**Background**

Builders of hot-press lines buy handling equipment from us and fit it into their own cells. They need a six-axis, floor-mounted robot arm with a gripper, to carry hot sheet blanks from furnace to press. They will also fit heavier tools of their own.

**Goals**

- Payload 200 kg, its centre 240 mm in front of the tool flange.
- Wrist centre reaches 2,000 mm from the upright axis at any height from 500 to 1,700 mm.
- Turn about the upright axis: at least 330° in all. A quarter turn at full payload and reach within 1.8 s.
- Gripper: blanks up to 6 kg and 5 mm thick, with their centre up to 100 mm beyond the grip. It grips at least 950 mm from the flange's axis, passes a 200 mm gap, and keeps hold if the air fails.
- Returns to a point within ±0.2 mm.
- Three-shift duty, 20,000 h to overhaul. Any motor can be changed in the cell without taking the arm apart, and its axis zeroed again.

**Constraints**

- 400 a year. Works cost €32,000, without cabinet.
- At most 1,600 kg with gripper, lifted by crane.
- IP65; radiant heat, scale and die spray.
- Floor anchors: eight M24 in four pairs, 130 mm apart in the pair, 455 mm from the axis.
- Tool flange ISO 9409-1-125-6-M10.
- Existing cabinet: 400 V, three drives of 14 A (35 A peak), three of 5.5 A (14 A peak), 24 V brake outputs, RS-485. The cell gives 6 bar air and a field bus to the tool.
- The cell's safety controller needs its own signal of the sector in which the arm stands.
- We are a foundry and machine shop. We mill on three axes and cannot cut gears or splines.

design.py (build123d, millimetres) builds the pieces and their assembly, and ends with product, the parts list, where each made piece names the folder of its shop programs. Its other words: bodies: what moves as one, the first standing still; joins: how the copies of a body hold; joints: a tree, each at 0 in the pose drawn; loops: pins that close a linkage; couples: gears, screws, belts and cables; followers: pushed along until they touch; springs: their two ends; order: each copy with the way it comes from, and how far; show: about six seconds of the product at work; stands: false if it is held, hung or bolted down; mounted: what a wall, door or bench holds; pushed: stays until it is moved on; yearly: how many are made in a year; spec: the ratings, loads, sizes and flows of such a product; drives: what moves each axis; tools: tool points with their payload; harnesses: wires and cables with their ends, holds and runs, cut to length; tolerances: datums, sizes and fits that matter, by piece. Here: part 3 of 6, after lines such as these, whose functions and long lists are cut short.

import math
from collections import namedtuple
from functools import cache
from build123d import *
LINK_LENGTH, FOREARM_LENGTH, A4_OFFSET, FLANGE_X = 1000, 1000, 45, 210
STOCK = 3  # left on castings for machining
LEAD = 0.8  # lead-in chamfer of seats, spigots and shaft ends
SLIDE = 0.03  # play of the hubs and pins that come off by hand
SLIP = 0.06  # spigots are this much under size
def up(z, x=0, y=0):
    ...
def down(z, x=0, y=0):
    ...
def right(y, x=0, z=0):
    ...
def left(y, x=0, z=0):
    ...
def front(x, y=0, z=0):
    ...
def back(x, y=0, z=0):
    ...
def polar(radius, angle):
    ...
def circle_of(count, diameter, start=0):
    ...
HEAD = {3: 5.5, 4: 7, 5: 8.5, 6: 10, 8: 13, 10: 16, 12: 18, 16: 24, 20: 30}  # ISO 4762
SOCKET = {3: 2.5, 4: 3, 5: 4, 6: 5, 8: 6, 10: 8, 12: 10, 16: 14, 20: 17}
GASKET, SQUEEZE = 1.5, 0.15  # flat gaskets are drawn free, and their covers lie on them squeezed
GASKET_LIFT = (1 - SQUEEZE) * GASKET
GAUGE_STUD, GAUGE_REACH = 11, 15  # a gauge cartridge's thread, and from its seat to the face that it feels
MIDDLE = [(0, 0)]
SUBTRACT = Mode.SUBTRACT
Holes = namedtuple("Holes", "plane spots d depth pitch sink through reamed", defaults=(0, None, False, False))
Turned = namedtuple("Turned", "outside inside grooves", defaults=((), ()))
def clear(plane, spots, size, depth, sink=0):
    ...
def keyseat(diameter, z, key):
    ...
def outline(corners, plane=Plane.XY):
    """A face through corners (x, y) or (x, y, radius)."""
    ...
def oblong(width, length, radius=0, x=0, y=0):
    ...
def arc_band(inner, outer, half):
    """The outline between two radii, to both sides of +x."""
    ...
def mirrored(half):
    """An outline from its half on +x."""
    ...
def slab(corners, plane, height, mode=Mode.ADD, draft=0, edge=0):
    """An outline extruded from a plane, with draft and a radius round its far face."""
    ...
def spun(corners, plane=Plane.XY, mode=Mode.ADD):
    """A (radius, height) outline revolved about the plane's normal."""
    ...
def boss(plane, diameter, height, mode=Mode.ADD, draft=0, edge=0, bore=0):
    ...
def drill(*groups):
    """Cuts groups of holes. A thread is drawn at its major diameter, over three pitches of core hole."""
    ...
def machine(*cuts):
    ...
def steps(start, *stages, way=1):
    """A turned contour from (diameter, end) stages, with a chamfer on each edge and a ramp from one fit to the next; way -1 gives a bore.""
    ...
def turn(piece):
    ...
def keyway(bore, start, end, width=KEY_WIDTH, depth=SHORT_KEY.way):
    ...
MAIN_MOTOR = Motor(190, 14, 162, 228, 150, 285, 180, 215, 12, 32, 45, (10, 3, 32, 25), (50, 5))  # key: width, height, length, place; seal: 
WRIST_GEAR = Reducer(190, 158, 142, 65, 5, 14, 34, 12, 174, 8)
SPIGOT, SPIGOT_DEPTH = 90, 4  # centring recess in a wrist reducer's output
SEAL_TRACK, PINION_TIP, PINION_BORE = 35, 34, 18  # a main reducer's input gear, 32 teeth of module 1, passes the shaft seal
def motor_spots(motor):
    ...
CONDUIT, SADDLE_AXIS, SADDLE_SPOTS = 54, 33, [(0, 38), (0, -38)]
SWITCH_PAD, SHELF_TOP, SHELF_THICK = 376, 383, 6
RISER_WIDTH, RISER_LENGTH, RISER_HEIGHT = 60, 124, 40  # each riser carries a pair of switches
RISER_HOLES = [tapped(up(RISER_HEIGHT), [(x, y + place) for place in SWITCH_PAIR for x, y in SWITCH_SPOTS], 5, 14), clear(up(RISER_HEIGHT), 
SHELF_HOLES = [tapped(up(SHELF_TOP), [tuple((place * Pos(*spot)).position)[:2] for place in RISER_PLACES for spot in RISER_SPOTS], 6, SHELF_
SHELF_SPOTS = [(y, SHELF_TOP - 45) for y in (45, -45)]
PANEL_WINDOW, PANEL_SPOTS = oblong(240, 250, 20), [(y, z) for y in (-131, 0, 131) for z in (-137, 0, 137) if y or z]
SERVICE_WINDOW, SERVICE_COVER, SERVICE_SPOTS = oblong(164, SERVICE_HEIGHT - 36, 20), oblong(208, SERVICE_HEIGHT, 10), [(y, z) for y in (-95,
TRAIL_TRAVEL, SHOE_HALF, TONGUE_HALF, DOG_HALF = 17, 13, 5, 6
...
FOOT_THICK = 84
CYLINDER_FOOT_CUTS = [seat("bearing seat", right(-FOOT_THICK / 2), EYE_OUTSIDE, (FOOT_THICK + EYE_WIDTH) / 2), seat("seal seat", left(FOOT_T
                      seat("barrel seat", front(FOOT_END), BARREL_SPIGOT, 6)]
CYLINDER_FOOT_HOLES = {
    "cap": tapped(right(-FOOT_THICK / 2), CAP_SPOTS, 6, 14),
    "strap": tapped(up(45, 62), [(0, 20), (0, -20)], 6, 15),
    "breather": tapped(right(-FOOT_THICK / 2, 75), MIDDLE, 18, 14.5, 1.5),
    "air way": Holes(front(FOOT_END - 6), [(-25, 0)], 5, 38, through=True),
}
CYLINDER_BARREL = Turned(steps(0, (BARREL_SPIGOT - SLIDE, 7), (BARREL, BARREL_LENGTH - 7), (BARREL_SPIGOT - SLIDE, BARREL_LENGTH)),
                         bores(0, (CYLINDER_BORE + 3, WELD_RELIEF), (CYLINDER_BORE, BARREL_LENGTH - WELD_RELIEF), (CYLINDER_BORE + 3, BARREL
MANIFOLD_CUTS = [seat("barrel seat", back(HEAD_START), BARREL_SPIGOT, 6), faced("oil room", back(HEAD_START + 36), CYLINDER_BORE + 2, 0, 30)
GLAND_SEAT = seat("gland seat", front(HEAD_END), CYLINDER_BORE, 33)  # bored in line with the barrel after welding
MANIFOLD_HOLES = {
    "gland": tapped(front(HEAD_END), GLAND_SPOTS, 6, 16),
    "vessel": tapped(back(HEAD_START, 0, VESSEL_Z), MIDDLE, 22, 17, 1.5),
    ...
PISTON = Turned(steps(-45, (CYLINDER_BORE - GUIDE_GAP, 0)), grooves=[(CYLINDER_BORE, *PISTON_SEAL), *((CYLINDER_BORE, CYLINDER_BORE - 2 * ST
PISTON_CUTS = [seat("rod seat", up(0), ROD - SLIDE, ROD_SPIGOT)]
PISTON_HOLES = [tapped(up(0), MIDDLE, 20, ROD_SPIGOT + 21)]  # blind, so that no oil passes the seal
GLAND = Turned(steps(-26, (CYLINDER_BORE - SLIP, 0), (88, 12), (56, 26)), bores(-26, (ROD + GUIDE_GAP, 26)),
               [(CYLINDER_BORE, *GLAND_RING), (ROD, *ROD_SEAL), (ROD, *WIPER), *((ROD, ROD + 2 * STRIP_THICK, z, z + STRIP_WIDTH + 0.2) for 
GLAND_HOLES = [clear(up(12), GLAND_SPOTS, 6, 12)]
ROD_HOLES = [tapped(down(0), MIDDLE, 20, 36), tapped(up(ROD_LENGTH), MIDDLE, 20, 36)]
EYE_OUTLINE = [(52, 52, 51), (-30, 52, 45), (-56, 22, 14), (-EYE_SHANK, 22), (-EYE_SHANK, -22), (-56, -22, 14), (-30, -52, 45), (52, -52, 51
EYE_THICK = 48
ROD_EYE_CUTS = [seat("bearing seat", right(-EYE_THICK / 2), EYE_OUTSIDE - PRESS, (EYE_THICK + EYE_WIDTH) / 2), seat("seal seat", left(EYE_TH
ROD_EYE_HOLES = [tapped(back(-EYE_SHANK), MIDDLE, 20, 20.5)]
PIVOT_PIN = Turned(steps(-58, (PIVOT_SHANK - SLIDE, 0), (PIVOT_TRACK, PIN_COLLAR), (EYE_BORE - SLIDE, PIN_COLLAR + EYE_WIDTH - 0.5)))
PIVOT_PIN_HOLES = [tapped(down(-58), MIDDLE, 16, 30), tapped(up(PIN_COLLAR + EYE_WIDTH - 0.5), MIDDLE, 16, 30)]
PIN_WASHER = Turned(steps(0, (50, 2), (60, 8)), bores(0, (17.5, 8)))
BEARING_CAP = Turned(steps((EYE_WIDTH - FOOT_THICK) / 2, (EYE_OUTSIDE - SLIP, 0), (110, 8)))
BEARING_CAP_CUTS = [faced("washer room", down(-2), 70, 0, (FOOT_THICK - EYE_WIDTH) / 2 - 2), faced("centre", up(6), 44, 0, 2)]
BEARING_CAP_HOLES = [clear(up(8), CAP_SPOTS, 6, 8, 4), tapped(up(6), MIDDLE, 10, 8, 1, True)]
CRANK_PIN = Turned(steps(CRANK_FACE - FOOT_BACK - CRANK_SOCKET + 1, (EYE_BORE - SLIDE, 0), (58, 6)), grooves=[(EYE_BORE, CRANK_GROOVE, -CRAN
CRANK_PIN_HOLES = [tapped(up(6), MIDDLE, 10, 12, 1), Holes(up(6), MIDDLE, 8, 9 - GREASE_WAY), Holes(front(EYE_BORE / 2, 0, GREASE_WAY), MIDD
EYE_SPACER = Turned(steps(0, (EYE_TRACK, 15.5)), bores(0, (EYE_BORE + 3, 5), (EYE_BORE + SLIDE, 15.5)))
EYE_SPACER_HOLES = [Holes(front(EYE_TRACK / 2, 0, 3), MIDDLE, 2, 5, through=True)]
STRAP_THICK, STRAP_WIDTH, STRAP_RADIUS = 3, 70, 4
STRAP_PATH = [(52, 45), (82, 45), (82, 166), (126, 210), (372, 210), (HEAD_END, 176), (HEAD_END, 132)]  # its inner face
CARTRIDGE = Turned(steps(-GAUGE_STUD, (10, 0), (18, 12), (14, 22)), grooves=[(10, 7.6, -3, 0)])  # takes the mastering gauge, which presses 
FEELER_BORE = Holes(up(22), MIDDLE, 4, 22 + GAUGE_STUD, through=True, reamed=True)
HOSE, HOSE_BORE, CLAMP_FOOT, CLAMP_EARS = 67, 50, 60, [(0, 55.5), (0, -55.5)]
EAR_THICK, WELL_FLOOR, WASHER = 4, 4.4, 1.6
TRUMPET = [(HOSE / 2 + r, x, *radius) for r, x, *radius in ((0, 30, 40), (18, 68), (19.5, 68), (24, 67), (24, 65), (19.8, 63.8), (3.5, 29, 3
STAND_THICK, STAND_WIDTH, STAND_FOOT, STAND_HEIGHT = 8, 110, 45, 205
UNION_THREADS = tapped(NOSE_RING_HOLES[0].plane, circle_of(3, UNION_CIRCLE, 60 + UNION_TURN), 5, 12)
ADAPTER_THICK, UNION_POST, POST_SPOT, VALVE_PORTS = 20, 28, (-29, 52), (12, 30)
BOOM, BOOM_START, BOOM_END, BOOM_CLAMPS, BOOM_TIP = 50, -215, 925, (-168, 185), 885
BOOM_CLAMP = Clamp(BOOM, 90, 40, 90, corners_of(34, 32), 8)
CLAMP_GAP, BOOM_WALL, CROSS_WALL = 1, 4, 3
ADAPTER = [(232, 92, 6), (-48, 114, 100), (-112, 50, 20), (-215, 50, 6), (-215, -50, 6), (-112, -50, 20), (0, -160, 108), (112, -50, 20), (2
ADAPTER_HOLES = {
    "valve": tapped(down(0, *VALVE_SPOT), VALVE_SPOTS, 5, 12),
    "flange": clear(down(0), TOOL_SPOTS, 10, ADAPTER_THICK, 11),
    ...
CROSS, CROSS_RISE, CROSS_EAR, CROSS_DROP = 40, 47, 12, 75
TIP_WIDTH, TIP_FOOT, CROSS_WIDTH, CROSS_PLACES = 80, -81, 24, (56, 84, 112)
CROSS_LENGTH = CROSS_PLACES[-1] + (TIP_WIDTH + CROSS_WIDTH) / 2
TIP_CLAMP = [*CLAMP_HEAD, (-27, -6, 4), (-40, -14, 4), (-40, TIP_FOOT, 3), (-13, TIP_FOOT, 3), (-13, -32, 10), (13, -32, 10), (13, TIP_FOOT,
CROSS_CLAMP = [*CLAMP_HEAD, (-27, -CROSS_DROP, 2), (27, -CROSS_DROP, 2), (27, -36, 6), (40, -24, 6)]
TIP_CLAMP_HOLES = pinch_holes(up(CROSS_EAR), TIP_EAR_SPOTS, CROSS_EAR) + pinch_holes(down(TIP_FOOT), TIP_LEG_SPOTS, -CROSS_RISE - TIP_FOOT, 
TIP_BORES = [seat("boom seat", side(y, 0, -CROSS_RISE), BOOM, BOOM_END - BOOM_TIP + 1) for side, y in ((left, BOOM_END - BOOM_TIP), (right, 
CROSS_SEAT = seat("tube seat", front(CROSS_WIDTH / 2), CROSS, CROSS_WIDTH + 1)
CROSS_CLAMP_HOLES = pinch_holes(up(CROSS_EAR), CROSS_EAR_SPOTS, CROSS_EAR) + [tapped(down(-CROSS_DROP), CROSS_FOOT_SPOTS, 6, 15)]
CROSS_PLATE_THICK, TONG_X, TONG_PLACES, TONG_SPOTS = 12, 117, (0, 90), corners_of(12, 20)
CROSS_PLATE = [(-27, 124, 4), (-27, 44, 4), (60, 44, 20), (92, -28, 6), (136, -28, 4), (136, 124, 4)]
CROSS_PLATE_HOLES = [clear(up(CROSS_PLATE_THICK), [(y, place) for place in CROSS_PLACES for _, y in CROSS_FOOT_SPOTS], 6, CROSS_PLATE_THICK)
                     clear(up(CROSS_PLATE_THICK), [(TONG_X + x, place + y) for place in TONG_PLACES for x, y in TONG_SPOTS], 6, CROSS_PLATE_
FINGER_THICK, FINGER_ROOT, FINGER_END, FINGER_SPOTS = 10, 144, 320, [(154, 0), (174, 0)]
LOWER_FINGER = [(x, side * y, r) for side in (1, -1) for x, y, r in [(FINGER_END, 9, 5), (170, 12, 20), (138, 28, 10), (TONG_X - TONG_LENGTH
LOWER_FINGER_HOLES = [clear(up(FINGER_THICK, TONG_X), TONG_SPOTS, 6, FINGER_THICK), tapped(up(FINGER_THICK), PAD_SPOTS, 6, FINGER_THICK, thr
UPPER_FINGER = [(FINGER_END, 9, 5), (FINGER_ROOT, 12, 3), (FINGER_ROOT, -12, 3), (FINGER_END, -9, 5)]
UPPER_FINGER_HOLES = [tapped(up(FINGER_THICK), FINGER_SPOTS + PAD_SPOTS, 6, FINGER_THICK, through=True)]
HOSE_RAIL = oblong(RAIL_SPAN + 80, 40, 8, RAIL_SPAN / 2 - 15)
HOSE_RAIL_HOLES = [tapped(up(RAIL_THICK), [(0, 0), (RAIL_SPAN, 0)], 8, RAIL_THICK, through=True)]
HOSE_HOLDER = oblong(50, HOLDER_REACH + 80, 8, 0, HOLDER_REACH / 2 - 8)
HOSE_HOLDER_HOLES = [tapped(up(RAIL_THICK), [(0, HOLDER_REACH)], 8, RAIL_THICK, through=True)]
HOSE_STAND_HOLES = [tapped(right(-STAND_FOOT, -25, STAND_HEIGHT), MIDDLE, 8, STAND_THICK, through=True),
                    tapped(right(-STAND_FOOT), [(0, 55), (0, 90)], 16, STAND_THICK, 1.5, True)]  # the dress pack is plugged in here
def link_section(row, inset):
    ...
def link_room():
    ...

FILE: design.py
@cache
def link_casting():
    """A tapering eight-sided tube, open at both ends for the cables, with a plate for each reducer."""
    with BuildPart() as casting:
        loft([link_section(row, 0) for row in LINK_ROWS], ruled=True)
        slab([(-420, 770), (-345, 792, 20), (HEAD_FACE - 12, 880, 120), (HEAD_FACE + 2, 1010), (-420, 1010)], front(-200), 400, SUBTRACT)
        slab(oblong(2 * A3_PAD_X, 56, 4, 0, LINK_LENGTH - A3_PAD_DROP), right(A3_PAD_Y + BUFFER / 2 - 2), 56)
        for side in (1, -1):
            slab(oblong(50, 92, 4, side * (A2_PAD_X - 25), -A2_PAD_Z), left(LINK_RIDGE), 44, draft=1)
            slab(oblong(50, 92, 4, side * (A2_PAD_X - 25), A2_PAD_Z), right(LINK_RIDGE), 8, draft=20)
        for plane in LINK_BOSSES:
            boss(plane.offset(-10), 30, 10, draft=5, edge=2)
        spun([(0, A3_FACE + 4), (171, A3_FACE + 4, 10), (175, -140), (0, -140)], left(0, 0, LINK_LENGTH), SUBTRACT)
        slab(oblong(116, 46, 12), RAIL_PLANE.offset(-18), 18, draft=5)
        add(link_room(), mode=SUBTRACT)
        spun([(0, A3_FACE - 8), (44, A3_FACE - 8), (48, A3_FACE + STOCK), (118, A3_FACE + STOCK), (119, A3_FACE + 8 + STOCK), (HEAD_RADIUS - 2, A3_FACE + 8 + STOCK), (HEAD_RADIUS, LINK_RIDGE),
              (HEAD_RADIUS - 1, HEAD_FACE - 12, 4), (131, HEAD_FACE - 12, 3), (128, HEAD_FACE - STOCK), (62, HEAD_FACE - STOCK), (57, HEAD_FACE + 4), (0, HEAD_FACE + 4)], left(0, 0, LINK_LENGTH))
        boss(left(A3_FACE - 8, 0, LINK_LENGTH), 88, 20, SUBTRACT)
        spun([(0, HEAD_FACE + 4), (57, HEAD_FACE + 4), (62, HEAD_FACE - STOCK), (128, HEAD_FACE - STOCK), (133, HEAD_FACE - 18), (0, HEAD_FACE - 18)], left(0, 0, LINK_LENGTH), SUBTRACT)
        spun([(0, A2_FACE - 8), (56, A2_FACE - 8), (60, A2_FACE + STOCK), (156, A2_FACE + STOCK), (157, A2_FACE + 8 + STOCK), (174, A2_FACE + 8 + STOCK), (176, LINK_RIDGE - 3, 6), (152, FOOT_BACK, 8), (0, FOOT_BACK)], left(0).rotated((0, 90, 0)))
        slab(CRANK_BLOCK, right(-238), -238 - CRANK_FACE, edge=5)
        slab(CRANK_SLOT, right(FOOT_BACK), FOOT_BACK - CRANK_GAP, SUBTRACT)
        boss(right(CRANK_GAP, CRANK), 30, 60, SUBTRACT)
        boss(left(A2_FACE - 8), 110, 20, SUBTRACT)
        slab(oblong(WINDOW, WINDOW, 10), WINDOW_PLANE.offset(-20), 30, SUBTRACT)
    return casting.part


def make_link_arm():
    with BuildPart() as arm:
        add(link_casting())
        machine(*LINK_CUTS, CRANK_BORE)
        drill(*LINK_HOLES.values())
    return arm.part


def arm_section(row, inset):
    x, half, bottom, top, corner = row
    return outline(mirrored([(0, bottom + inset), (half - inset, bottom + inset + 3, corner - inset), (half - inset, top - inset - 3, corner - inset), (0, top - inset)]), front(x))


@cache
def forearm_room():
    with BuildPart() as room:
        loft([arm_section(row, ARM_WALL) for row in ARM_ROWS])
        boss(back(CASE_FLOOR + 10), 700, 20, SUBTRACT)
        boss(front(CASE_FLOOR, 0, A4_OFFSET), 102, 71, SUBTRACT, draft=3, edge=5)
        boss(right(-78), 320, 30, SUBTRACT)
        slab(oblong(196, 196, 24), left(72), 30, SUBTRACT)
        for x, z in ARM_BOSS_SPOTS:
            boss(Plane(ARM_BOSS_PLANE.location * Pos(x, z, -34)), 30, 34, SUBTRACT)
        boss(front(440, 0, A4_OFFSET), 92, 60)
    return room.part


@cache
def forearm_casting():
    """A hollow beam that flows from the tall belt case to the round wrist face."""
    with BuildPart() as casting:
        loft([arm_section(row, 0) for row in ARM_ROWS])
        slab(MOTOR_PLATE, front(CASE_FACE - STOCK, 0, A4_OFFSET), CASE_FLOOR + 11 - CASE_FACE + STOCK, edge=8)
        spun([(0, 425), (96, 425), (113, 448, 10), (112, ARM_END + STOCK), (0, ARM_END + STOCK)], front(0, 0, A4_OFFSET))
        boss(right(0), 344, STOCK - A3_SEAT, draft=2.5)
        slab(oblong(CASE_WIDTH + 16, CASE_LENGTH), back(CASE_FACE - STOCK, 0, A4_OFFSET), 30, SUBTRACT)
        slab(oblong(204, 204, 28), left(50), A3_MOTOR_Y + STOCK - 50, draft=3)
        slab(oblong(104, 104, 12), INLET_PLANE.offset(-60), 60, draft=3, edge=3)
        boss(ARM_CAP.offset(-40), 110, 40, draft=4, edge=3)
        boss(OUTLET_PLANE.offset(-40), 70, 40, draft=4, edge=3)
        boss(FOREARM_HOLES["earth"].plane.offset(-20), 24, 20, draft=4, edge=2)
        lug_foot = Plane(A3_LUG_FRAME * right(-70).location)
        slab(A3_LUG, lug_foot, -70 - A3_LUG_TOP)
        for side in (1, -1):
            slab(oblong(92, RIB, 0, 196, side * 32), lug_foot, 90)
        slab([(225, -70), (225, -150), (245, -150, 10), (320, -100), (320, -70)], up(14), RIB)
        slab([(-60, -30), (12, -11, 10), (12, 11, 10), (-60, 30)], A3_GAUGE.offset(-GAUGE_STUD), GAUGE_STUD)
        for z in (190, -190):
            slab(oblong(36, 26, 5, -132, z), right(-70), 22, draft=3, edge=2)
        slab(oblong(48, 96, 10), ARM_PAD.offset(-40), 40, draft=3, edge=3)
        for x, z in ARM_BOSS_SPOTS:
            boss(Plane(ARM_BOSS_PLANE.location * Pos(x, z, -32)), 29, 32, draft=3, edge=2)
        for plane in BELT_WINDOWS:
            slab(BELT_LID, plane.offset(-4), 4 + STOCK)
            slab(BELT_WINDOW, plane.offset(-25), 25 + STOCK, SUBTRACT)
        add(forearm_room(), mode=SUBTRACT)
        slab(oblong(CASE_WIDTH - 40, CASE_LENGTH - 46, 34), back(CASE_FLOOR, 0, A4_OFFSET), 60, SUBTRACT)
        spun([(0, CASE_FLOOR), (41, CASE_FLOOR), (39, -46), (31, -46), (31, -20), (0, -20)], front(0, 0, A4_OFFSET), SUBTRACT)
        spun([(0, 60), (18, 60), (18, 93), (143, 93, 2), (143, -A3_SEAT - 26), (137, -A3_SEAT - 20), (137, STOCK - A3_SEAT), (0, STOCK - A3_SEAT)], right(0), SUBTRACT)
        boss(left(60), 156, 60, SUBTRACT)
        boss(ARM_CAP.offset(-50), 80, 50, SUBTRACT)
        boss(INLET_PLANE.offset(-50), 60, 50, SUBTRACT)
        boss(OUTLET_PLANE.offset(-40), 50, 40, SUBTRACT)
    return casting.part


def make_forearm():
    with BuildPart() as arm:
        add(forearm_casting())
        machine(*FOREARM_CUTS)
        drill(*FOREARM_HOLES.values())
    return arm.part


@cache
def fork_casting():
    """A hollow neck for the mitre gears, a solid left leg, and a right leg that is the belt case."""
    ridge, reach = CROTCH_X + STOCK / math.sin(math.radians(SWING_RANGE)), 130 * math.tan(math.radians(SWING_RANGE - 90))
    with BuildPart() as left_leg:
        slab([(104, 116, 102), (-262, 74, 20), (-262, -74, 20), (104, -116, 102)], left(0), LEFT_LEG, draft=2)
        slab([*LEG_SLOPE, (LEG_SLOPE[-1][0], LEFT_LEG)], up(-150), 300, SUBTRACT)
        fillet([e for e in left_leg.edges() if e.bounding_box().min.Y > 1], 12)
    with BuildPart() as gear_room:
        boss(front(NECK_FLOOR + STOCK), 2 * NECK_ROOM, 190)
        slab(oblong(144, 60, 29, -214), right(-44), 40, SUBTRACT)
    with BuildPart() as casting:
        slab(belt_case(-4), right(0), STOCK - RIGHT_LEG, draft=1.5)
        add(left_leg.part)
        boss(front(A4_FACE - STOCK), 2 * NECK_RADIUS, 200)
        boss(left(40, -262), 80, 52, draft=3, edge=2)
        boss(left(LEFT_LEG), 168, STOCK)
        slab(oblong(68, 32, 15, -262), FORK_OIL.plane.offset(-20), 20)
        for plane in A5_STOPS:
            boss(plane.offset(-8), A5_BUFFER[0] + 3, 8)
        slab([(ridge, 0), (ridge - reach, 130), (150, 130), (150, -130), (ridge - reach, -130)], right(A5_FACE + 1), A5_FACE + 1 - RIGHT_INSIDE, SUBTRACT)
        slab(mirrored([(18, -15), (10, 10, 9)]), A4_GAUGE.offset(-GAUGE_STUD), GAUGE_STUD)
        slab(mirrored([(22, 24), (11, -12, 10)]), A5_GAUGE.offset(-GAUGE_STUD), GAUGE_STUD)
        boss(right(A5_FACE + 1), 146, 1 + STOCK)
        boss(left(RIGHT_INSIDE), 158, SWING_RIGHT - 2 - RIGHT_INSIDE, edge=4)
        slab(oblong(44, 22, 10, 10), Plane(A6_ROLLER.location * Pos(*ROLLER_SCREW[0], -16) * Rot(0, 0, -20)), 16)
        add(gear_room.part, mode=SUBTRACT)
        slab(belt_case(COVER_RIM), right(BELT_FLOOR), 60, SUBTRACT)
        slab(KEEPER, KEEPER_PLANE, STOCK)
        boss(Plane(A6_ROLLER.location * Pos(*ROLLER_SCREW[0])), 36, STOCK)
        slab(oblong(24, 58, 11, ROLLER_THROW - 1, 17), A5_ROLLER.offset(-27), 27 + STOCK)
        boss(right(0), 112, 110, SUBTRACT)
        boss(left(0), SPIGOT - 2 * STOCK, 150, SUBTRACT)
        boss(left(50, -262), 54, 50, SUBTRACT)
        boss(back(NECK_FLOOR + STOCK), CAGE_SEAT - 2 * STOCK, 30, SUBTRACT)
        for x in (A5_CROSS, A6_CROSS):
            boss(right(-40, x), 34, 70, SUBTRACT)
    return casting.part


def make_wrist_fork():
    with BuildPart() as fork:
        add(fork_casting())
        machine(FORK_BACK_FACE, NECK_BACK_FACE, *FORK_CUTS, *CROTCH_CUTS)
        drill(*FORK_HOLES.values())
    return fork.part


def cover_room():
    with BuildPart() as room:
        loft([outline(belt_case(COVER_RIM + inset), up(z)) for inset, z in ((0, -COVER_STOCK), (1.5, COVER_BOSS - 1), (15, COVER_ROOF))], ruled=True)
    return room.part


@cache
def cover_casting():
    """A dish with sloping flanks over the A5 belt, and a boss for the input shaft's outer bearing."""
    with BuildPart() as casting:
        slab(COVER, up(-COVER_STOCK), COVER_STOCK + COVER_LIP, draft=2)
        slab(belt_case((COVER_STOCK + COVER_LIP) * math.tan(math.radians(2))), up(COVER_LIP), COVER_HEIGHT - COVER_LIP, draft=COVER_SLOPE, edge=COVER_EDGE)
        add(cover_room(), mode=SUBTRACT)
        boss(down(COVER_ROOF), 58, COVER_ROOF - COVER_BOSS + COVER_STOCK, draft=5, bore=34)
    return casting.part


def make_belt_cover():
    with BuildPart() as cover:
        add(cover_casting())
        split(bisect_by=Plane.XY)
        machine(*COVER_CUTS, *COVER_WELLS)
        drill(COVER_HOLES, COVER_DOWEL_HOLES)
    return cover.part


@cache
def swing_casting():
    with BuildPart() as casting:
        boss(front(0), 2 * NOSE_RADIUS, NOSE_FACE + STOCK)
        boss(left(SWING_LEFT + STOCK), 208, 40, SUBTRACT)
        boss(right(SWING_RIGHT), 168, 40, SUBTRACT)
        boss(right(SWING_LEFT + STOCK), 2 * HUB_RADIUS, SWING_LEFT + STOCK - SWING_RIGHT, edge=12)
        boss(right(SWING_RIGHT), 112, STOCK)
        spun([(0, -80), (31, -80), (31, -44), (50, -44, 6), (50, 33), (76, 33), (76, 80), (0, 80)], left(0), SUBTRACT)
        slab([(40, 78, 10), (-82, 78, 72), (-82, -78, 72), (40, -78, 10)], left(-44), 64, SUBTRACT)
        boss(front(44), 56, 10)
        slab(A5_LUG, right(-80), -80 - A5_LUG_FACE)
        for port in SWING_OIL:
            boss(port.plane, 26, 6, SUBTRACT)
        spun([(0, 40), (17, 40), (17, 62), (38, 62), (40, 108), (76, 118, 4), (76, 170), (0, 170)], front(0), SUBTRACT)
    return casting.part


def make_swing_body():
    with BuildPart() as body:
        add(swing_casting())
        machine(*SWING_CUTS)
        drill(*SWING_HOLES.values(), *SWING_OIL, A5_NOTCH)
    return body.part


@cache
def box_casting():
    with BuildPart() as casting:
        slab(HATCH, Plane.XY, RDC_FLANGE + RDC_STOCK, draft=2)
        slab(oblong(RDC_LENGTH, RDC_WIDTH, RDC_CORNER), down(0), RDC_DEPTH + RDC_STOCK, draft=1.5)
        slab(RDC_MOUTH, down(RDC_FLANGE + RDC_STOCK), RDC_FLANGE + RDC_STOCK + RDC_DEPTH - RDC_FLOOR, SUBTRACT, draft=1.5, edge=2)
    return casting.part

def make_resolver_box():
    with BuildPart() as box:
        add(box_casting())
        for face in (up(RDC_FLANGE), down(-RDC_DEPTH)):
            split(bisect_by=face, keep=Keep.BOTTOM)
        drill(*RDC_HOLES.values())
    return box.part


# ================================================================ turned and milled pieces
def turned_piece(contour, cuts=(), holes=()):
    with BuildPart() as piece:
        turn(contour)
        machine(*cuts)
        drill(*holes)
    return piece.part


def plate(corners, thick, holes=(), cuts=(), plane=Plane.XY, edge=0):
    with BuildPart() as piece:
        slab(corners, plane, thick, edge=edge)
        machine(*cuts)
        drill(*holes)
    return piece.part


def keyed_shaft(name):
    contour, diameter, keys = SHAFTS[name]
    return turned_piece(contour, [keyseat(diameter, *key) for key in keys.items()])


def socket_shaft(name):
    """Carries the input gear of a reducer on a main motor's stub, and comes out with that motor; keys in place of splines"""
    with BuildPart() as shaft:
        add(keyed_shaft(name))
        keyway(MAIN_MOTOR.shaft, 6, MAIN_MOTOR.stub + 1, MAIN_MOTOR.key[0], MAIN_MOTOR.key[1] + 0.3)
        drill(SOCKET_SCREW)
    return shaft.part


def tube_contour(name):
    diameter, bore, start, end, _ = TUBES[name]
    r = diameter / 2
    seats = [(bore, *TUBE_SEATS[name])] if name in TUBE_SEATS else []
    return Turned([(r - TUBE_LEAD, start), (r, start + TUBE_LEAD), (r, end - TUBE_LEAD), (r - TUBE_LEAD, end)], [(bore / 2, start), (bore / 2, end)], seats)


def drive_tube(name):
    return turned_piece(tube_contour(name), [keyseat(TUBES[name].diameter, *key) for key in TUBES[name].keys.items()])


def toothed_pulley(name):
    teeth, bore, contour = PULLEYS[name]
    with BuildPart() as wheel:
        turn(contour)
        with BuildSketch():
            Circle(pulley_rim(teeth) / 2 + 1)
            add(outline(pulley_teeth(teeth)), mode=SUBTRACT)
        extrude(amount=TEETH_WIDTH, mode=SUBTRACT)
        keyway(bore, contour.outside[0][1], contour.outside[-1][1])
    return wheel.part


def make_input_shaft():
    return socket_shaft("Input shaft")


def make_elbow_input_shaft():
    return socket_shaft("Elbow input shaft")


def make_a5_cross_shaft():
    return keyed_shaft("A5 cross shaft")


def make_a6_cross_shaft():
    return keyed_shaft("A6 cross shaft")


def make_a5_input_shaft():
    return drive_tube("A5 input shaft")


def make_a6_input_shaft():
    return keyed_shaft("A6 input shaft")


def make_a5_pinion_quill():
    return keyed_shaft("A5 pinion quill")


def make_a6_pinion_shaft():
    return keyed_shaft("A6 pinion shaft")


def make_idler_sleeve():
    return keyed_shaft("Idler sleeve")


def make_a4_tube():
    return drive_tube("A4 tube")


def make_a5_tube():
    return drive_tube("A5 tube")


def make_a6_shaft():
    return drive_tube("A6 shaft")


def make_motor_pulley():
    return toothed_pulley("Motor pulley")


def make_a4_pulley():
    return toothed_pulley("A4 pulley")


def make_a5_pulley():
    return toothed_pulley("A5 pulley")


def make_wrist_pulley():
    return toothed_pulley("Wrist pulley")


def make_idler_pulley():
    return toothed_pulley("Idler pulley")


def keyed_coupling(contour, bore):
    with BuildPart() as sleeve:
        turn(contour)
        keyway(bore, 0, contour.outside[-1][1])
    return sleeve.part


def make_coupling():
    return keyed_coupling(COUPLING, TUBES["A6 shaft"].diameter)


def make_tube_coupling():
    return keyed_coupling(TUBE_COUPLING, TUBES["A5 tube"].diameter)


def make_shim_ring():
    return turned_piece(SHIM_RING)


def make_pinion_cage():
    """Carries the A5 and A6 pinions, each close behind its teeth, and centres the fork on the A4 reducer."""
    return turned_piece(PINION_CAGE, PINION_CAGE_CUTS)


def make_roller_pin():
    """An eccentric: turned by its flats it tensions a wrist belt, and its screw clamps it."""
    return turned_piece(ROLLER_PIN, ROLLER_PIN_CUTS, ROLLER_PIN_HOLES)


def make_motor_slide():
    return plate(MOTOR_SLIDE, SLIDE_THICK, [Holes(up(SLIDE_THICK), MIDDLE, PULLEY_WAY, SLIDE_THICK, through=True), *MOTOR_SLIDE_HOLES])


def make_trailing_stop():
    """A shoe that meets a buffer's whole face, with a tongue that stands through the keeper's slot."""
    with BuildPart() as stop:
        slab(arc_band(*SHOE, SHOE_HALF), Plane.XY, SHOE_HEIGHT)
        slab(arc_band(*TONGUE, TONGUE_HALF), Plane.XY, TONGUE_HEIGHT)
    return stop.part


def make_stop_keeper():
    with BuildPart() as keeper:
        slab(STOP_KEEPER, Plane.XY, STOP_KEEPER_THICK)
        slab(STOP_SLOT, Plane.XY, STOP_KEEPER_THICK, SUBTRACT)
        drill(clear(up(STOP_KEEPER_THICK), STOP_KEEPER_SPOTS, 8, STOP_KEEPER_THICK))
    return keeper.part


def make_bearing_keeper():
    """Takes the thrust of both cross shafts' mitre gears from the outer rings of their bearings."""
    return plate(KEEPER, KEEPER_THICK, KEEPER_HOLES)


def make_wrist_housing():
    return turned_piece(WRIST_HOUSING, holes=WRIST_HOUSING_HOLES)


def make_neck_ring():
    return turned_piece(NECK_RING, holes=NECK_RING_HOLES)


def make_nose_ring():
    return turned_piece(NOSE_RING, holes=[*NOSE_RING_HOLES, UNION_THREADS])


def make_tool_flange():
    return turned_piece(TOOL_FLANGE, TOOL_FLANGE_CUTS, [*TOOL_FLANGE_HOLES, A6_NOTCH])


def make_centring_plug():
    return turned_piece(CENTRING_PLUG, holes=CENTRING_PLUG_HOLES)


def make_trunnion():
    return turned_piece(TRUNNION, holes=TRUNNION_HOLES)


def make_motor_plate():
    return plate(MOTOR_PLATE, PLATE_THICK, [*MOTOR_PLATE_WAYS, *MOTOR_PLATE_HOLES.values(), *DRAW_HOLES], MOTOR_PLATE_CUTS)


def make_gauge_cartridge():
    return turned_piece(CARTRIDGE, holes=[FEELER_BORE])


def make_cylinder_foot():
    return plate(FOOT_OUTLINE, FOOT_THICK, CYLINDER_FOOT_HOLES.values(), CYLINDER_FOOT_CUTS, right(FOOT_THICK / 2))


def make_cylinder_barrel():
    return turned_piece(CYLINDER_BARREL)


MANIFOLD = oblong(BLOCK, HEAD_TOP + BLOCK / 2, 8, 0, (HEAD_TOP - BLOCK / 2) / 2)


def make_manifold():
    return plate(MANIFOLD, HEAD_END - HEAD_START, MANIFOLD_HOLES.values(), [*MANIFOLD_CUTS, GLAND_SEAT], front(HEAD_START))


def make_piston():
    return turned_piece(PISTON, PISTON_CUTS, PISTON_HOLES)


def make_rod_gland():
    return turned_piece(GLAND, holes=GLAND_HOLES)


def make_piston_rod():
    return turned_piece(Turned([((ROD - SLIP) / 2, z) for z in (0, ROD_LENGTH)]), holes=ROD_HOLES)


def make_rod_eye():
    return plate(EYE_OUTLINE, EYE_THICK, ROD_EYE_HOLES, ROD_EYE_CUTS, right(EYE_THICK / 2))


def make_pivot_pin():
    return turned_piece(PIVOT_PIN, holes=PIVOT_PIN_HOLES)


def make_pin_washer():
    return turned_piece(PIN_WASHER)


def make_bearing_cap():
    return turned_piece(BEARING_CAP, BEARING_CAP_CUTS, BEARING_CAP_HOLES)


def make_crank_pin():
    return turned_piece(CRANK_PIN, holes=CRANK_PIN_HOLES)


def make_eye_spacer():
    return turned_piece(EYE_SPACER, holes=EYE_SPACER_HOLES)


def make_adapter_plate():
    return plate(ADAPTER, ADAPTER_THICK, ADAPTER_HOLES.values())


# ================================================================ sheet, sections and plastics
def make_cam_ring():
    with BuildPart() as ring:
        spun(CAM_RING)
        drill(*CAM_RING_HOLES)
    return ring.part


def make_connector_panel():
    with BuildPart() as panel:
        slab(PANEL, Plane.XY, PANEL_THICK)
        slab(POWER_WINDOW, Plane.XY, PANEL_THICK, SUBTRACT)
        drill(clear(up(PANEL_THICK), PANEL_SPOTS, 6, PANEL_THICK), *PANEL_HOLES)
    return panel.part


def make_service_cover():
    return plate(SERVICE_COVER, PANEL_THICK, [clear(up(PANEL_THICK), SERVICE_SPOTS, 6, PANEL_THICK)])


def make_board_hatch():
    return plate(LID, PANEL_THICK, [clear(up(PANEL_THICK), HATCH_SPOTS, 6, PANEL_THICK), HATCH_VENT])


def make_belt_lid():
    return plate(BELT_LID, PANEL_THICK, [clear(up(PANEL_THICK), BELT_LID_SPOTS, 5, PANEL_THICK)])


GASKETS = {  # thickness, outline, window, screw, its places
    "Hatch gasket": (HATCH_GASKET, LID, RDC_MOUTH, 6, HATCH_SPOTS),
    "Panel gasket": (GASKET, PANEL, PANEL_WINDOW, 6, PANEL_SPOTS),
    "Service gasket": (GASKET, SERVICE_COVER, SERVICE_WINDOW, 6, SERVICE_SPOTS),
    "Belt lid gasket": (GASKET, BELT_LID, BELT_WINDOW, 5, BELT_LID_SPOTS),
    "Belt cover gasket": (GASKET, COVER, belt_case(COVER_RIM), 6, COVER_SPOTS + COVER_DOWELS),
}


def flat_gasket(name):
    thick, corners, window, size, spots = GASKETS[name]
    with BuildPart() as gasket:
        slab(corners, Plane.XY, thick)
        slab(window, Plane.XY, thick, SUBTRACT)
        drill(clear(up(thick), spots, size, thick))
    return gasket.part


def make_hatch_gasket():
    return flat_gasket("Hatch gasket")


def make_panel_gasket():
    return flat_gasket("Panel gasket")


def make_service_gasket():
    return flat_gasket("Service gasket")


def make_belt_lid_gasket():
    return flat_gasket("Belt lid gasket")


def make_belt_cover_gasket():
    return flat_gasket("Belt cover gasket")


def make_hose_rail():
    return plate(HOSE_RAIL, RAIL_THICK, [clear(up(RAIL_THICK), RAIL_SPOTS, 10, RAIL_THICK), *HOSE_RAIL_HOLES])


def make_hose_holder():
    return plate(HOSE_HOLDER, RAIL_THICK, [clear(up(RAIL_THICK), ARM_PAD_SPOTS, 10, RAIL_THICK), *HOSE_HOLDER_HOLES])


def make_lower_guard_stay():
    t, side = STAY_THICK, CASE_WIDTH / 2
    (knee, low), (_, high) = STAY[:2]
    root = [tuple(GUARD_SLANT.from_local_coords((knee, 0, lift)))[:2] for lift in (0, t)]
    with BuildPart() as stay:
        slab(STAY, GUARD_SLANT, t)
        slab([(CASE_FACE, side), (STAY_BEND, side, 2 * t), *root, (STAY_BEND + t * math.tan(math.radians(GUARD_LEAN / 2)), side + t, t), (CASE_FACE, side + t)], up(-high), high - low)
        drill(STAY_HOLES, clear(GUARD_SLANT.offset(t), GUARD_SPOTS, 5, t))
    return stay.part


def make_upper_guard_stay():
    with BuildPart() as stay:
        mirror(make_lower_guard_stay(), Plane.XY)
    return stay.part


def make_cross_plate():
    return plate(CROSS_PLATE, CROSS_PLATE_THICK, CROSS_PLATE_HOLES)


def make_lower_finger():
    return plate(LOWER_FINGER, FINGER_THICK, LOWER_FINGER_HOLES)


def make_upper_finger():
    return plate(UPPER_FINGER, FINGER_THICK, UPPER_FINGER_HOLES)


SHELF = [(SWITCH_PAD + 2 * SHELF_THICK, 134), (SWITCH_PAD + 2 * SHELF_THICK, -235), (485, -260, 8), (545, -120, 8), (550, 60, 8), (530, 134, 8)]
SHELF_BOTTOM, SHELF_FLANGE = SHELF_TOP - 65, 130


def make_switch_shelf():
    x, z, t = SWITCH_PAD, SHELF_TOP, SHELF_THICK
    with BuildPart() as shelf:
        slab(SHELF, up(z - t), t)
        slab([(x, SHELF_BOTTOM), (x + t, SHELF_BOTTOM), (x + t, z - t, t), (x + 2 * t, z - t), (x + 2 * t, z), (x, z, 2 * t)], right(SHELF_FLANGE / 2), SHELF_FLANGE)
        drill(clear(front(x + t), SHELF_SPOTS, 8, t), *SHELF_HOLES)
    return shelf.part


def make_switch_riser():
    return plate(oblong(RISER_WIDTH, RISER_LENGTH), RISER_HEIGHT, RISER_HOLES)


STAND_RADIUS, STAND_HEEL, STAND_TOP = 10, 22, STAND_HEIGHT + 25


def make_hose_stand():
    t, y = STAND_THICK, -STAND_FOOT
    with BuildPart() as stand:
        slab([(STAND_HEEL, 0), (STAND_HEEL, t), (y + t, t, STAND_RADIUS), (y + t, STAND_TOP), (y, STAND_TOP), (y, 0, STAND_RADIUS + t)], front(-STAND_WIDTH / 2), STAND_WIDTH)
        drill(clear(up(t), STAND_SPOTS, 8, t), *HOSE_STAND_HOLES)
    return stand.part


def crotch_sheet(lift, thick, radius, window=()):
    """A sheet bent over the fork's ridge, with its inner face this far off the flanks."""
    def side(offset, bend):
        x, _, z = CROTCH_PLANES[0].from_local_coords((0, CROTCH_WING[-1][1], offset))
        return [(x, -z), (CROTCH_X + offset / math.sin(math.radians(SWING_RANGE)), 0, bend), (x, z)]

    half = CROTCH_WING[0][0]
    with BuildPart() as sheet:
        slab(side(lift, radius) + side(lift + thick, radius + thick)[::-1], right(half), 2 * half)
        for plane in CROTCH_PLANES:
            with BuildSketch(plane.offset(lift - 1)):
                add(outline(oblong(2 * half + 20, 100, 0, 0, 60)))
                add(outline(mirrored([(half, 0), *CROTCH_WING])), mode=SUBTRACT)
                if window:
                    add(outline(mirrored([(window[0][0], -2), *window])))
            extrude(amount=thick + 2, mode=SUBTRACT)
            drill(clear(plane.offset(lift + thick), CROTCH_SPOTS, 4, thick))
    return sheet.part


CROTCH_COVER_SHEET = GASKET_LIFT, CROTCH_THICK, CROTCH_RADIUS
CROTCH_GASKET_SHEET = GASKET_LIFT - GASKET, GASKET, CROTCH_RADIUS - GASKET, CROTCH_WINDOW  # drawn free, into the fork


def make_crotch_cover():
    return crotch_sheet(*CROTCH_COVER_SHEET)


def make_crotch_gasket():
    return crotch_sheet(*CROTCH_GASKET_SHEET)


def strap_turns():
    """The angle by which the accumulator's guard strap turns at each bend."""
    ways = [math.degrees(math.atan2(b[1] - a[1], b[0] - a[0])) for a, b in zip(STRAP_PATH, STRAP_PATH[1:])]
    return ways, [b - a for a, b in zip(ways, ways[1:])]


def make_accumulator_strap():
    ways, turns = strap_turns()
    inner, outer = [], []
    for (x, z), way, bend in zip(STRAP_PATH, [ways[0], *ways], [0, *turns, 0]):
        dx, dz = polar(STRAP_THICK / math.cos(math.radians(bend / 2)), way + bend / 2 + 90)
        inner.append((x, z, bend and STRAP_RADIUS + STRAP_THICK * (bend > 0)))
        outer.append((x + dx, z + dz, bend and STRAP_RADIUS + STRAP_THICK * (bend < 0)))
    with BuildPart() as strap:
        slab(inner + outer[::-1], right(STRAP_WIDTH / 2), STRAP_WIDTH)
        drill(*(clear(h.plane.offset(STRAP_THICK), h.spots, 6, STRAP_THICK) for h in (CYLINDER_FOOT_HOLES["strap"], MANIFOLD_HOLES["strap"])))
    return strap.part


def clamp_holes(clamp):
    return clear(up(clamp.height), clamp.spots, clamp.screw, 2 * clamp.height)


def tube_clamp(clamp):
    """A slit block, cut from an extrusion; the tube lies along x. Two screws fix it, and two draw the slit shut."""
    with BuildPart() as block:
        slab(oblong(clamp.width, 2 * clamp.height, 2), front(-clamp.length / 2), clamp.length)
        slab(oblong(clamp.width, 2 * CLAMP_GAP, 0, clamp.width / 2), front(-clamp.length / 2), clamp.length, SUBTRACT)
        boss(front(-clamp.length / 2), clamp.bore, clamp.length, SUBTRACT)
        drill(clamp_holes(clamp))
    return block.part


def make_boom_clamp():
    return tube_clamp(BOOM_CLAMP)


def cross_tube_clamp(section, width, cuts, holes):
    with BuildPart() as clamp:
        slab(section, front(-width / 2), width)
        boss(front(-width / 2), CROSS, width, SUBTRACT)
        slab(oblong(2 * CROSS, 2 * CLAMP_GAP, 0, CROSS), front(-width / 2), width, SUBTRACT)
        machine(*cuts)
        drill(*holes)
    return clamp.part


def make_cross_clamp():
    return cross_tube_clamp(CROSS_CLAMP, CROSS_WIDTH, [CROSS_SEAT], CROSS_CLAMP_HOLES)

def make_tip_clamp():
    """Two slit legs on the boom, under a slit eye for the cross tube."""
    with BuildPart() as clamp:
        add(cross_tube_clamp(TIP_CLAMP, TIP_WIDTH, TIP_BORES, TIP_CLAMP_HOLES))
        slab(oblong(TIP_WIDTH, 2 * TIP_WIDTH, 0, -TIP_WIDTH / 2), up(-CROSS_RISE - CLAMP_GAP), 2 * CLAMP_GAP, SUBTRACT)
    return clamp.part


def ring(bore, outside, width):
    with BuildPart() as piece:
        boss(Plane.XY, outside, width, bore=bore)
    return piece.part


def make_boom():
    return ring(BOOM - 2 * BOOM_WALL, BOOM, BOOM_END - BOOM_START)


def make_cross_tube():
    return ring(CROSS - 2 * CROSS_WALL, CROSS, CROSS_LENGTH)


GUARD_FRONT = round(STAY_BEND - (GUARD_LEFT - CASE_WIDTH / 2) / math.tan(math.radians(GUARD_LEAN)), 2)
GUARD_LEG = [(STAY_BEND, CASE_WIDTH / 2), (GUARD_FRONT, GUARD_LEFT), (-525, GUARD_LEFT), (-525, 5), (-440, -14), (STAY_BEND, -45)]
GUARD_BEAM = [(-345, 306), (-532, 306), (-628, 0, 700), (-532, -306), (-345, -306)]


@cache
def guard_body(inset):
    """An arched beam beside the wrist motors on two broad legs; z is measured from the A4 line."""
    blocks = []
    for corners, plane, height in ((GUARD_LEG, up(248), 68), (GUARD_LEG, up(-316), 68), (GUARD_BEAM, right(GUARD_LEFT + 5), 84)):
        face = Face(outline(corners, plane).outer_wire().offset_2d(-inset, Kind.INTERSECTION)) if inset else outline(corners, plane)
        with BuildPart() as block:
            extrude(face.moved(Location(plane.z_dir * inset)), height - 2 * inset, dir=plane.z_dir)
            fillet([e for e in block.edges() if not (e.bounding_box().size.Y > 1 and abs(e.center().Z) < 240)], 20 - inset)
        blocks.append(block.part)
    with BuildPart() as body:
        add(blocks[:2])
        add(blocks[2])
        fillet(new_edges(*blocks, combined=body.part), 4 + inset)
    return body.part


GUARD_HOLES = [Holes(GUARD_SLANT, [(x, side * z) for side in (1, -1) for x, z in GUARD_SPOTS], 7, GUARD_WALL + 1, through=True)]


def make_motor_guard():
    with BuildPart() as guard:
        add(guard_body(0))
        add(guard_body(GUARD_WALL), mode=SUBTRACT)
        drill(*GUARD_HOLES)
    return guard.part


def make_window_cover():
    with BuildPart() as cover:
        slab(oblong(WINDOW + 18, WINDOW + 18, 12), Plane.XY, 3, edge=2)
        edge, catch = WINDOW / 2 - 0.2, -LINK_WALL - 0.2
        hook = [(edge - 2.4, 0), (edge, 0), (edge - 0.15, catch), (edge + 0.9, catch - 0.3), (edge - 0.5, catch - 4), (edge - 2.2, catch - 4)]
        for k in range(4):
            slab(hook, Plane(Rot(0, 0, 90 * k) * right(15).location), 30)
    return cover.part


def trumpet_half():
    """Half of a hose clamp along x, with a flared mouth at each end and an ear on each side."""
    with BuildPart() as half:
        spun(TRUMPET + [(c[0], -c[1], *c[2:]) for c in reversed(TRUMPET)], front(0))
        split(bisect_by=Plane.XY)
        for x, y in CLAMP_EARS:
            slab(oblong(26, 30, 0, x, y - math.copysign(5, y)), Plane.XY, EAR_THICK, draft=1.5)
        drill(clear(up(EAR_THICK), CLAMP_EARS, 6, EAR_THICK))
    return half.part


def make_hose_clamp_cap():
    return trumpet_half()


def make_hose_clamp_saddle():
    with BuildPart() as saddle:
        add(trumpet_half())
        boss(up(HOSE / 2 + 0.5), 26, CLAMP_FOOT - HOSE / 2 - 0.5, draft=2)
        boss(up(HOSE / 2 - 3), 19, CLAMP_FOOT - WELL_FLOOR - HOSE / 2 + 3, SUBTRACT, draft=2)
        drill(clear(up(CLAMP_FOOT), MIDDLE, 8, WELL_FLOOR))
    return saddle.part


def conduit_saddle():
    with BuildPart() as saddle:
        slab(mirrored([(48, 0), (48, 10, 2), (31.5, 10, 1), (31.5, 22), (32.1, 22), (31.5, SADDLE_AXIS)]), front(-13), 26)
        boss(front(-13, 0, SADDLE_AXIS), CONDUIT, 26, SUBTRACT)
        drill(clear(up(10), SADDLE_SPOTS, 6, 10))
    return saddle.part


def saddle_lid():
    """Snaps over the saddle once the conduit lies in it."""
    with BuildPart() as lid:
        slab(mirrored([(34.6, 18), (34.6, SADDLE_AXIS + 32, 31)]), front(-13), 26)
        slab(mirrored([(32.4, 18), (31.5, 21), (31.5, 22), (32.2, 22), (32.2, SADDLE_AXIS)]), front(-13), 26, SUBTRACT)
        boss(front(-13, 0, SADDLE_AXIS), CONDUIT, 26, SUBTRACT)
    return lid.part


@cache
def hood_body(inset):
    top = [(c[0], c[1] - inset, *c[2:]) for c in HOOD_TOP]
    with BuildPart() as body:
        with BuildSketch(up(SKIRT_TOP - 5)):
            add(outline(HOOD_PLAN))
            if inset:
                offset(amount=-inset)
        extrude(amount=200, taper=1.5)
        slab([*top, (top[-1][0], 800), (top[0][0], 800)], right(0), 400, SUBTRACT)
        fillet([e for e in body.edges() if e.bounding_box().min.Z > HOOD_SEAT and e.bounding_box().min.Y < -TUB_SIDE], HOOD_EDGE - inset)
    return body.part


@cache
def hood_trim():
    """What the hood leaves free: the column's wall, the arm's conduit and the tool's lines."""
    with BuildPart() as trim:
        slab([(-150, 0), (-150, -TUB_SIDE - 2), (147, -TUB_SIDE - 2), (147, BOWL_RIGHT - 2), (330, BOWL_RIGHT - 2), (330, 0)], up(SKIRT_UNDER), 200, draft=0.6)
        for plane, width in ((Plane(SKIRT_SADDLE.location * front(15, 0, SADDLE_AXIS + 1).location), CONDUIT + 4), (front(HOOD_OUTLET.origin.X - 30, *tuple(HOOD_OUTLET.origin)[1:]), 24)):
            slab(mirrored([(width / 2 + 3, -80), (width / 2, width / 2, width / 2 - 1)]), plane, 45)
    return trim.part


@cache
def hood_ground():
    with BuildPart() as ground:
        spun(SKIRT, up(0.5))
        for x, y in HOOD_SPOTS:
            slab(oblong(30, 40, 4, x, y + 4), up(SKIRT_TOP), HOOD_SEAT - SKIRT_TOP, draft=3)
    return ground.part


def make_cable_hood():
    """It sits on the skirt against the column's wall, screwed down by two lugs."""
    with BuildPart() as hood:
        add(hood_body(0))
        for x, y in HOOD_SPOTS:
            slab([(x + 13, y - 10, 8), (x + 13, y + 15), (x - 13, y + 15), (x - 13, y - 10, 8)], up(HOOD_SEAT), HOOD_LUG, draft=2)
        for room in (hood_body(HOOD_WALL), hood_ground(), hood_trim()):
            add(room, mode=SUBTRACT)
        drill(clear(up(HOOD_SEAT + HOOD_LUG), HOOD_SPOTS, 6, HOOD_LUG))
    return hood.part


def make_conduit_flange():
    with BuildPart() as flange:
        slab(oblong(92, 92, 8), Plane.XY, 6)
        boss(Plane.XY, CONDUIT + 12, 26, edge=3)
        boss(Plane.XY, CONDUIT, 26, SUBTRACT)
        drill(clear(up(6), INLET_SPOTS, 6, 6))
    return flange.part


def make_resolver_board():
    return plate(BOARD, BOARD_THICK, [Holes(up(BOARD_THICK), BOARD_SPOTS, 3.2, BOARD_THICK, through=True)])


# ================================================================ bought parts
@cache
def screw(size, length):
    with BuildPart() as part:
        r, head = size / 2, HEAD[size] / 2
        spun([(0, -length), (r - 0.5, -length), (r, 0.5 - length), (r, 0), (head, 0), (head, 0.9 * size), (head - 0.1 * size, size), (0, size)])
        slab(circle_of(6, SOCKET[size] * 2 / math.sqrt(3)), down(size), 0.55 * size, SUBTRACT)
    return part.part


@cache
def set_screw(size, length):
    return round_part([(0, -length), (size / 2 - 0.6, -length), (size / 2, 0.6 - length), (size / 2, 0), (0, 0)], socket=(size / 2, -0.4 * length, 0))


def round_part(corners, hexagon=None, socket=None):
    """A bought piece by its half section; hexagon and socket are (across flats, from, to)."""
    with BuildPart() as part:
        spun(corners)
        for feature, mode in ((hexagon, Mode.ADD), (socket, SUBTRACT)):
            if feature:
                slab(circle_of(6, feature[0] * 2 / math.sqrt(3)), up(feature[1]), feature[2] - feature[1], mode)
    return part.part


def motor_parts(m):
    """Flange face at 0, stub toward -z. What lies inside is"""
    journal, stator, bore = m.shaft / 2 + 2, 0.42 * m.square, 0.25 * m.square
    tail, brake = m.body - 60, m.body - 42
    with BuildPart() as case:
        slab(oblong(m.square, m.square, m.square / 14), up(m.thick), m.body - m.thick, edge=3)
        for x, y in motor_spots(m):
            boss(up(m.thick, x, y), HEAD[m.screw] * 1.7, m.body, SUBTRACT)
        slab(oblong(m.flange, m.flange, m.flange / 10), Plane.XY, m.thick)
        boss(down(0), m.spigot - SLIP, 4, edge=LEAD)
        slab([(*corner, 6) for corner in circle_of(8, m.cap / math.cos(math.pi / 8), 22.5)], up(m.body), m.length - m.body, edge=4)
        boss(up(m.length), m.cap / 5, m.cap / 14, edge=2)
        spun([(0, -4), (journal + 0.5, -4), (journal + 0.5, 2), (journal + 14, 2), (journal + 14, 18), (stator, 18), (stator, tail), (journal + 14, tail), (journal + 14, brake), (stator - 6, brake),
              (stator - 6, m.body), (26, m.body), (26, m.length - 8), (0, m.length - 8)], mode=SUBTRACT)
        if m.seal:
            boss(up(-4), *m.seal, SUBTRACT)
        drill(clear(up(m.thick), motor_spots(m), m.screw, m.thick))
    with BuildPart() as rotor:
        turn(Turned(steps(-m.stub, (m.shaft, -4 if m.seal else -2), (2 * journal, 18), (2 * journal + 6, 34), (2 * bore - 1.6, tail - 16), (2 * journal + 6, tail), (2 * journal, m.body), (16, m.length - 12))))
        width, height, length, place = m.key
        slab(oblong(width, length, width / 2, 0, -place), front(0), m.shaft / 2 + height)
    return {
        "case": case.part,
        "stator": round_part([(bore + 4, 21, 3), (stator - 5, 21, 3), (stator - 5, 34), (stator, 34), (stator, tail - 16), (stator - 5, tail - 16), (stator - 5, tail - 3, 3), (bore + 4, tail - 3, 3),
                              (bore + 4, tail - 16), (bore, tail - 16), (bore, 34), (bore + 4, 34)]),
        "front bearing": round_part(oblong(13.98, 16, 0.5, journal + 7.01, 10)),
        "rear bearing": round_part(oblong(13.98, 14, 0.5, journal + 7.01, tail + 7)),
        "brake": round_part([(journal + 0.3, brake), (stator - 6, brake), (stator - 6, brake + 24), (stator - 14, brake + 24), (stator - 14, brake + 29), (stator - 8, brake + 29), (stator - 8, brake + 36), (journal + 0.3, brake + 36)]),
        "resolver": round_part(oblong(17.7, 22, 0, 17.15, m.body + 16)),
        "rotor": rotor.part,
        **({"seal": lip_seal(2 * journal, *m.seal, -4)} if m.seal else {}),
    }


SOCKET_HEIGHT, SOCKET_REACH = 24, 32


def angle_socket():
    """M23 swivel socket; its mouth looks along +x."""
    with BuildPart() as socket:
        boss(Plane.XY, 28, SOCKET_HEIGHT + 14, edge=9)
        boss(front(0, 0, SOCKET_HEIGHT), 23, SOCKET_REACH)
    return socket.part


def socket_places(m, power, signal):
    return [front(m.square / 2, 0, m.body - 52).location * Rot(0, 0, power), front(m.cap / 2, 0, m.length - 24).location * Rot(0, 0, signal)]


def reducer_parts(g, output_holes, case_holes, cranks, input_seal=0):
    """A cycloidal reducer without its teeth and pins: with three cranks behind a spur stage, or with one central eccentric."""
    r, depth = g.output / 2, lambda share: -round(share * g.length, 1)
    race, pocket_radius, crank, posts = round(0.92 * r), round(1.05 * r), circle_of(3, 1.04 * r, 30), circle_of(3, g.posts * r, 90) if cranks else circle_of(6, 104)
    bearings = [(depth(0.36), depth(0.25)), (depth(0.75), depth(0.64))]
    centre = 54 if cranks else 62.1
    with BuildPart() as case:
        turn(Turned(steps(-g.length, (g.body - SLIP, -g.far), (g.flange, -g.near), (g.body - SLIP, -g.stand)), [(r + 0.5, -g.length), (r + 0.5, -g.stand)],
                    [(g.output, 2 * pocket_radius, *span) for span in [*bearings, (-g.stand - 6, -g.stand)]]))
        if not cranks:
            boss(up(-g.length), g.output + 2, 6, bore=input_seal or centre + 0.4)
        drill(case_holes)
    with BuildPart() as carrier:
        turn(Turned(steps(depth(0.8), (g.output - SLIP, 0)), [(centre / 2, depth(0.8)), (centre / 2, 0)], [(g.output, 2 * race, *span) for span in bearings]))
        boss(up(depth(0.62)), g.output, depth(0.38) - depth(0.62), SUBTRACT)
        for x, y in posts:
            boss(up(depth(0.62), x, y), 0.42 * r if cranks else 14, depth(0.38) - depth(0.62))
        if cranks:
            drill(Holes(up(depth(0.26)), crank, round(0.22 * r), depth(0.26) - depth(0.8), through=True))
        else:
            boss(down(0), SPIGOT, SPIGOT_DEPTH, SUBTRACT)
        drill(*output_holes)
    parts = {"case": case.part, "carrier": carrier.part, "seal": lip_seal(g.output, 2 * pocket_radius, 6, -g.stand - 6)}
    for side, (low, high), throw, start in zip(("front", "rear"), bearings, (1.5, -1.5), (0.495, 0.615)):
        parts[f"{side} bearing"] = round_part([(race + 0.02, low), (pocket_radius, low), (pocket_radius, high), (race + 0.02, high)])
        with BuildPart() as disc:
            boss(up(depth(start), throw), g.output - 3, 0.11 * g.length)
            face = Plane.XY
            drill(Holes(face, posts, (0.42 * r if cranks else 14) + 3, g.length, through=True), Holes(face, MIDDLE, centre, g.length, through=True),
                  Holes(face, crank * cranks, round(0.22 * r) + 0.1, g.length, through=True))
        parts[f"{side} disc"] = disc.part
    if cranks:
        parts["crank"] = turned_piece(Turned(steps(depth(0.96), (1.04 * r - PINION_TIP - 0.4, depth(0.82)), (round(0.22 * r), depth(0.26)))))
        parts["crank places"] = [Pos(x, y) for x, y in crank]
        parts["input"] = keyed_sleeve(PINION_BORE, PINION_TIP, -g.length, depth(0.76))
    return parts


def keyed_sleeve(bore, outside, start, end):
    with BuildPart() as sleeve:
        boss(up(start), outside, end - start, bore=bore)
        keyway(bore, start, end)
    return sleeve.part


def eccentric(bore, depth, key):
    """The input of a wrist reducer, keyed to this depth; its collar runs between case and carrier."""
    start = -WRIST_GEAR.length
    with BuildPart() as sleeve:
        boss(up(start), 62, WRIST_GEAR.length - 6)
        boss(up(start + 6 + SLIP), 72, 7 - 2 * SLIP)
        boss(up(start), bore + SLIDE, WRIST_GEAR.length if bore > 20 else depth, SUBTRACT)
        keyway(bore, start, start + depth, depth=key.way)
    return sleeve.part
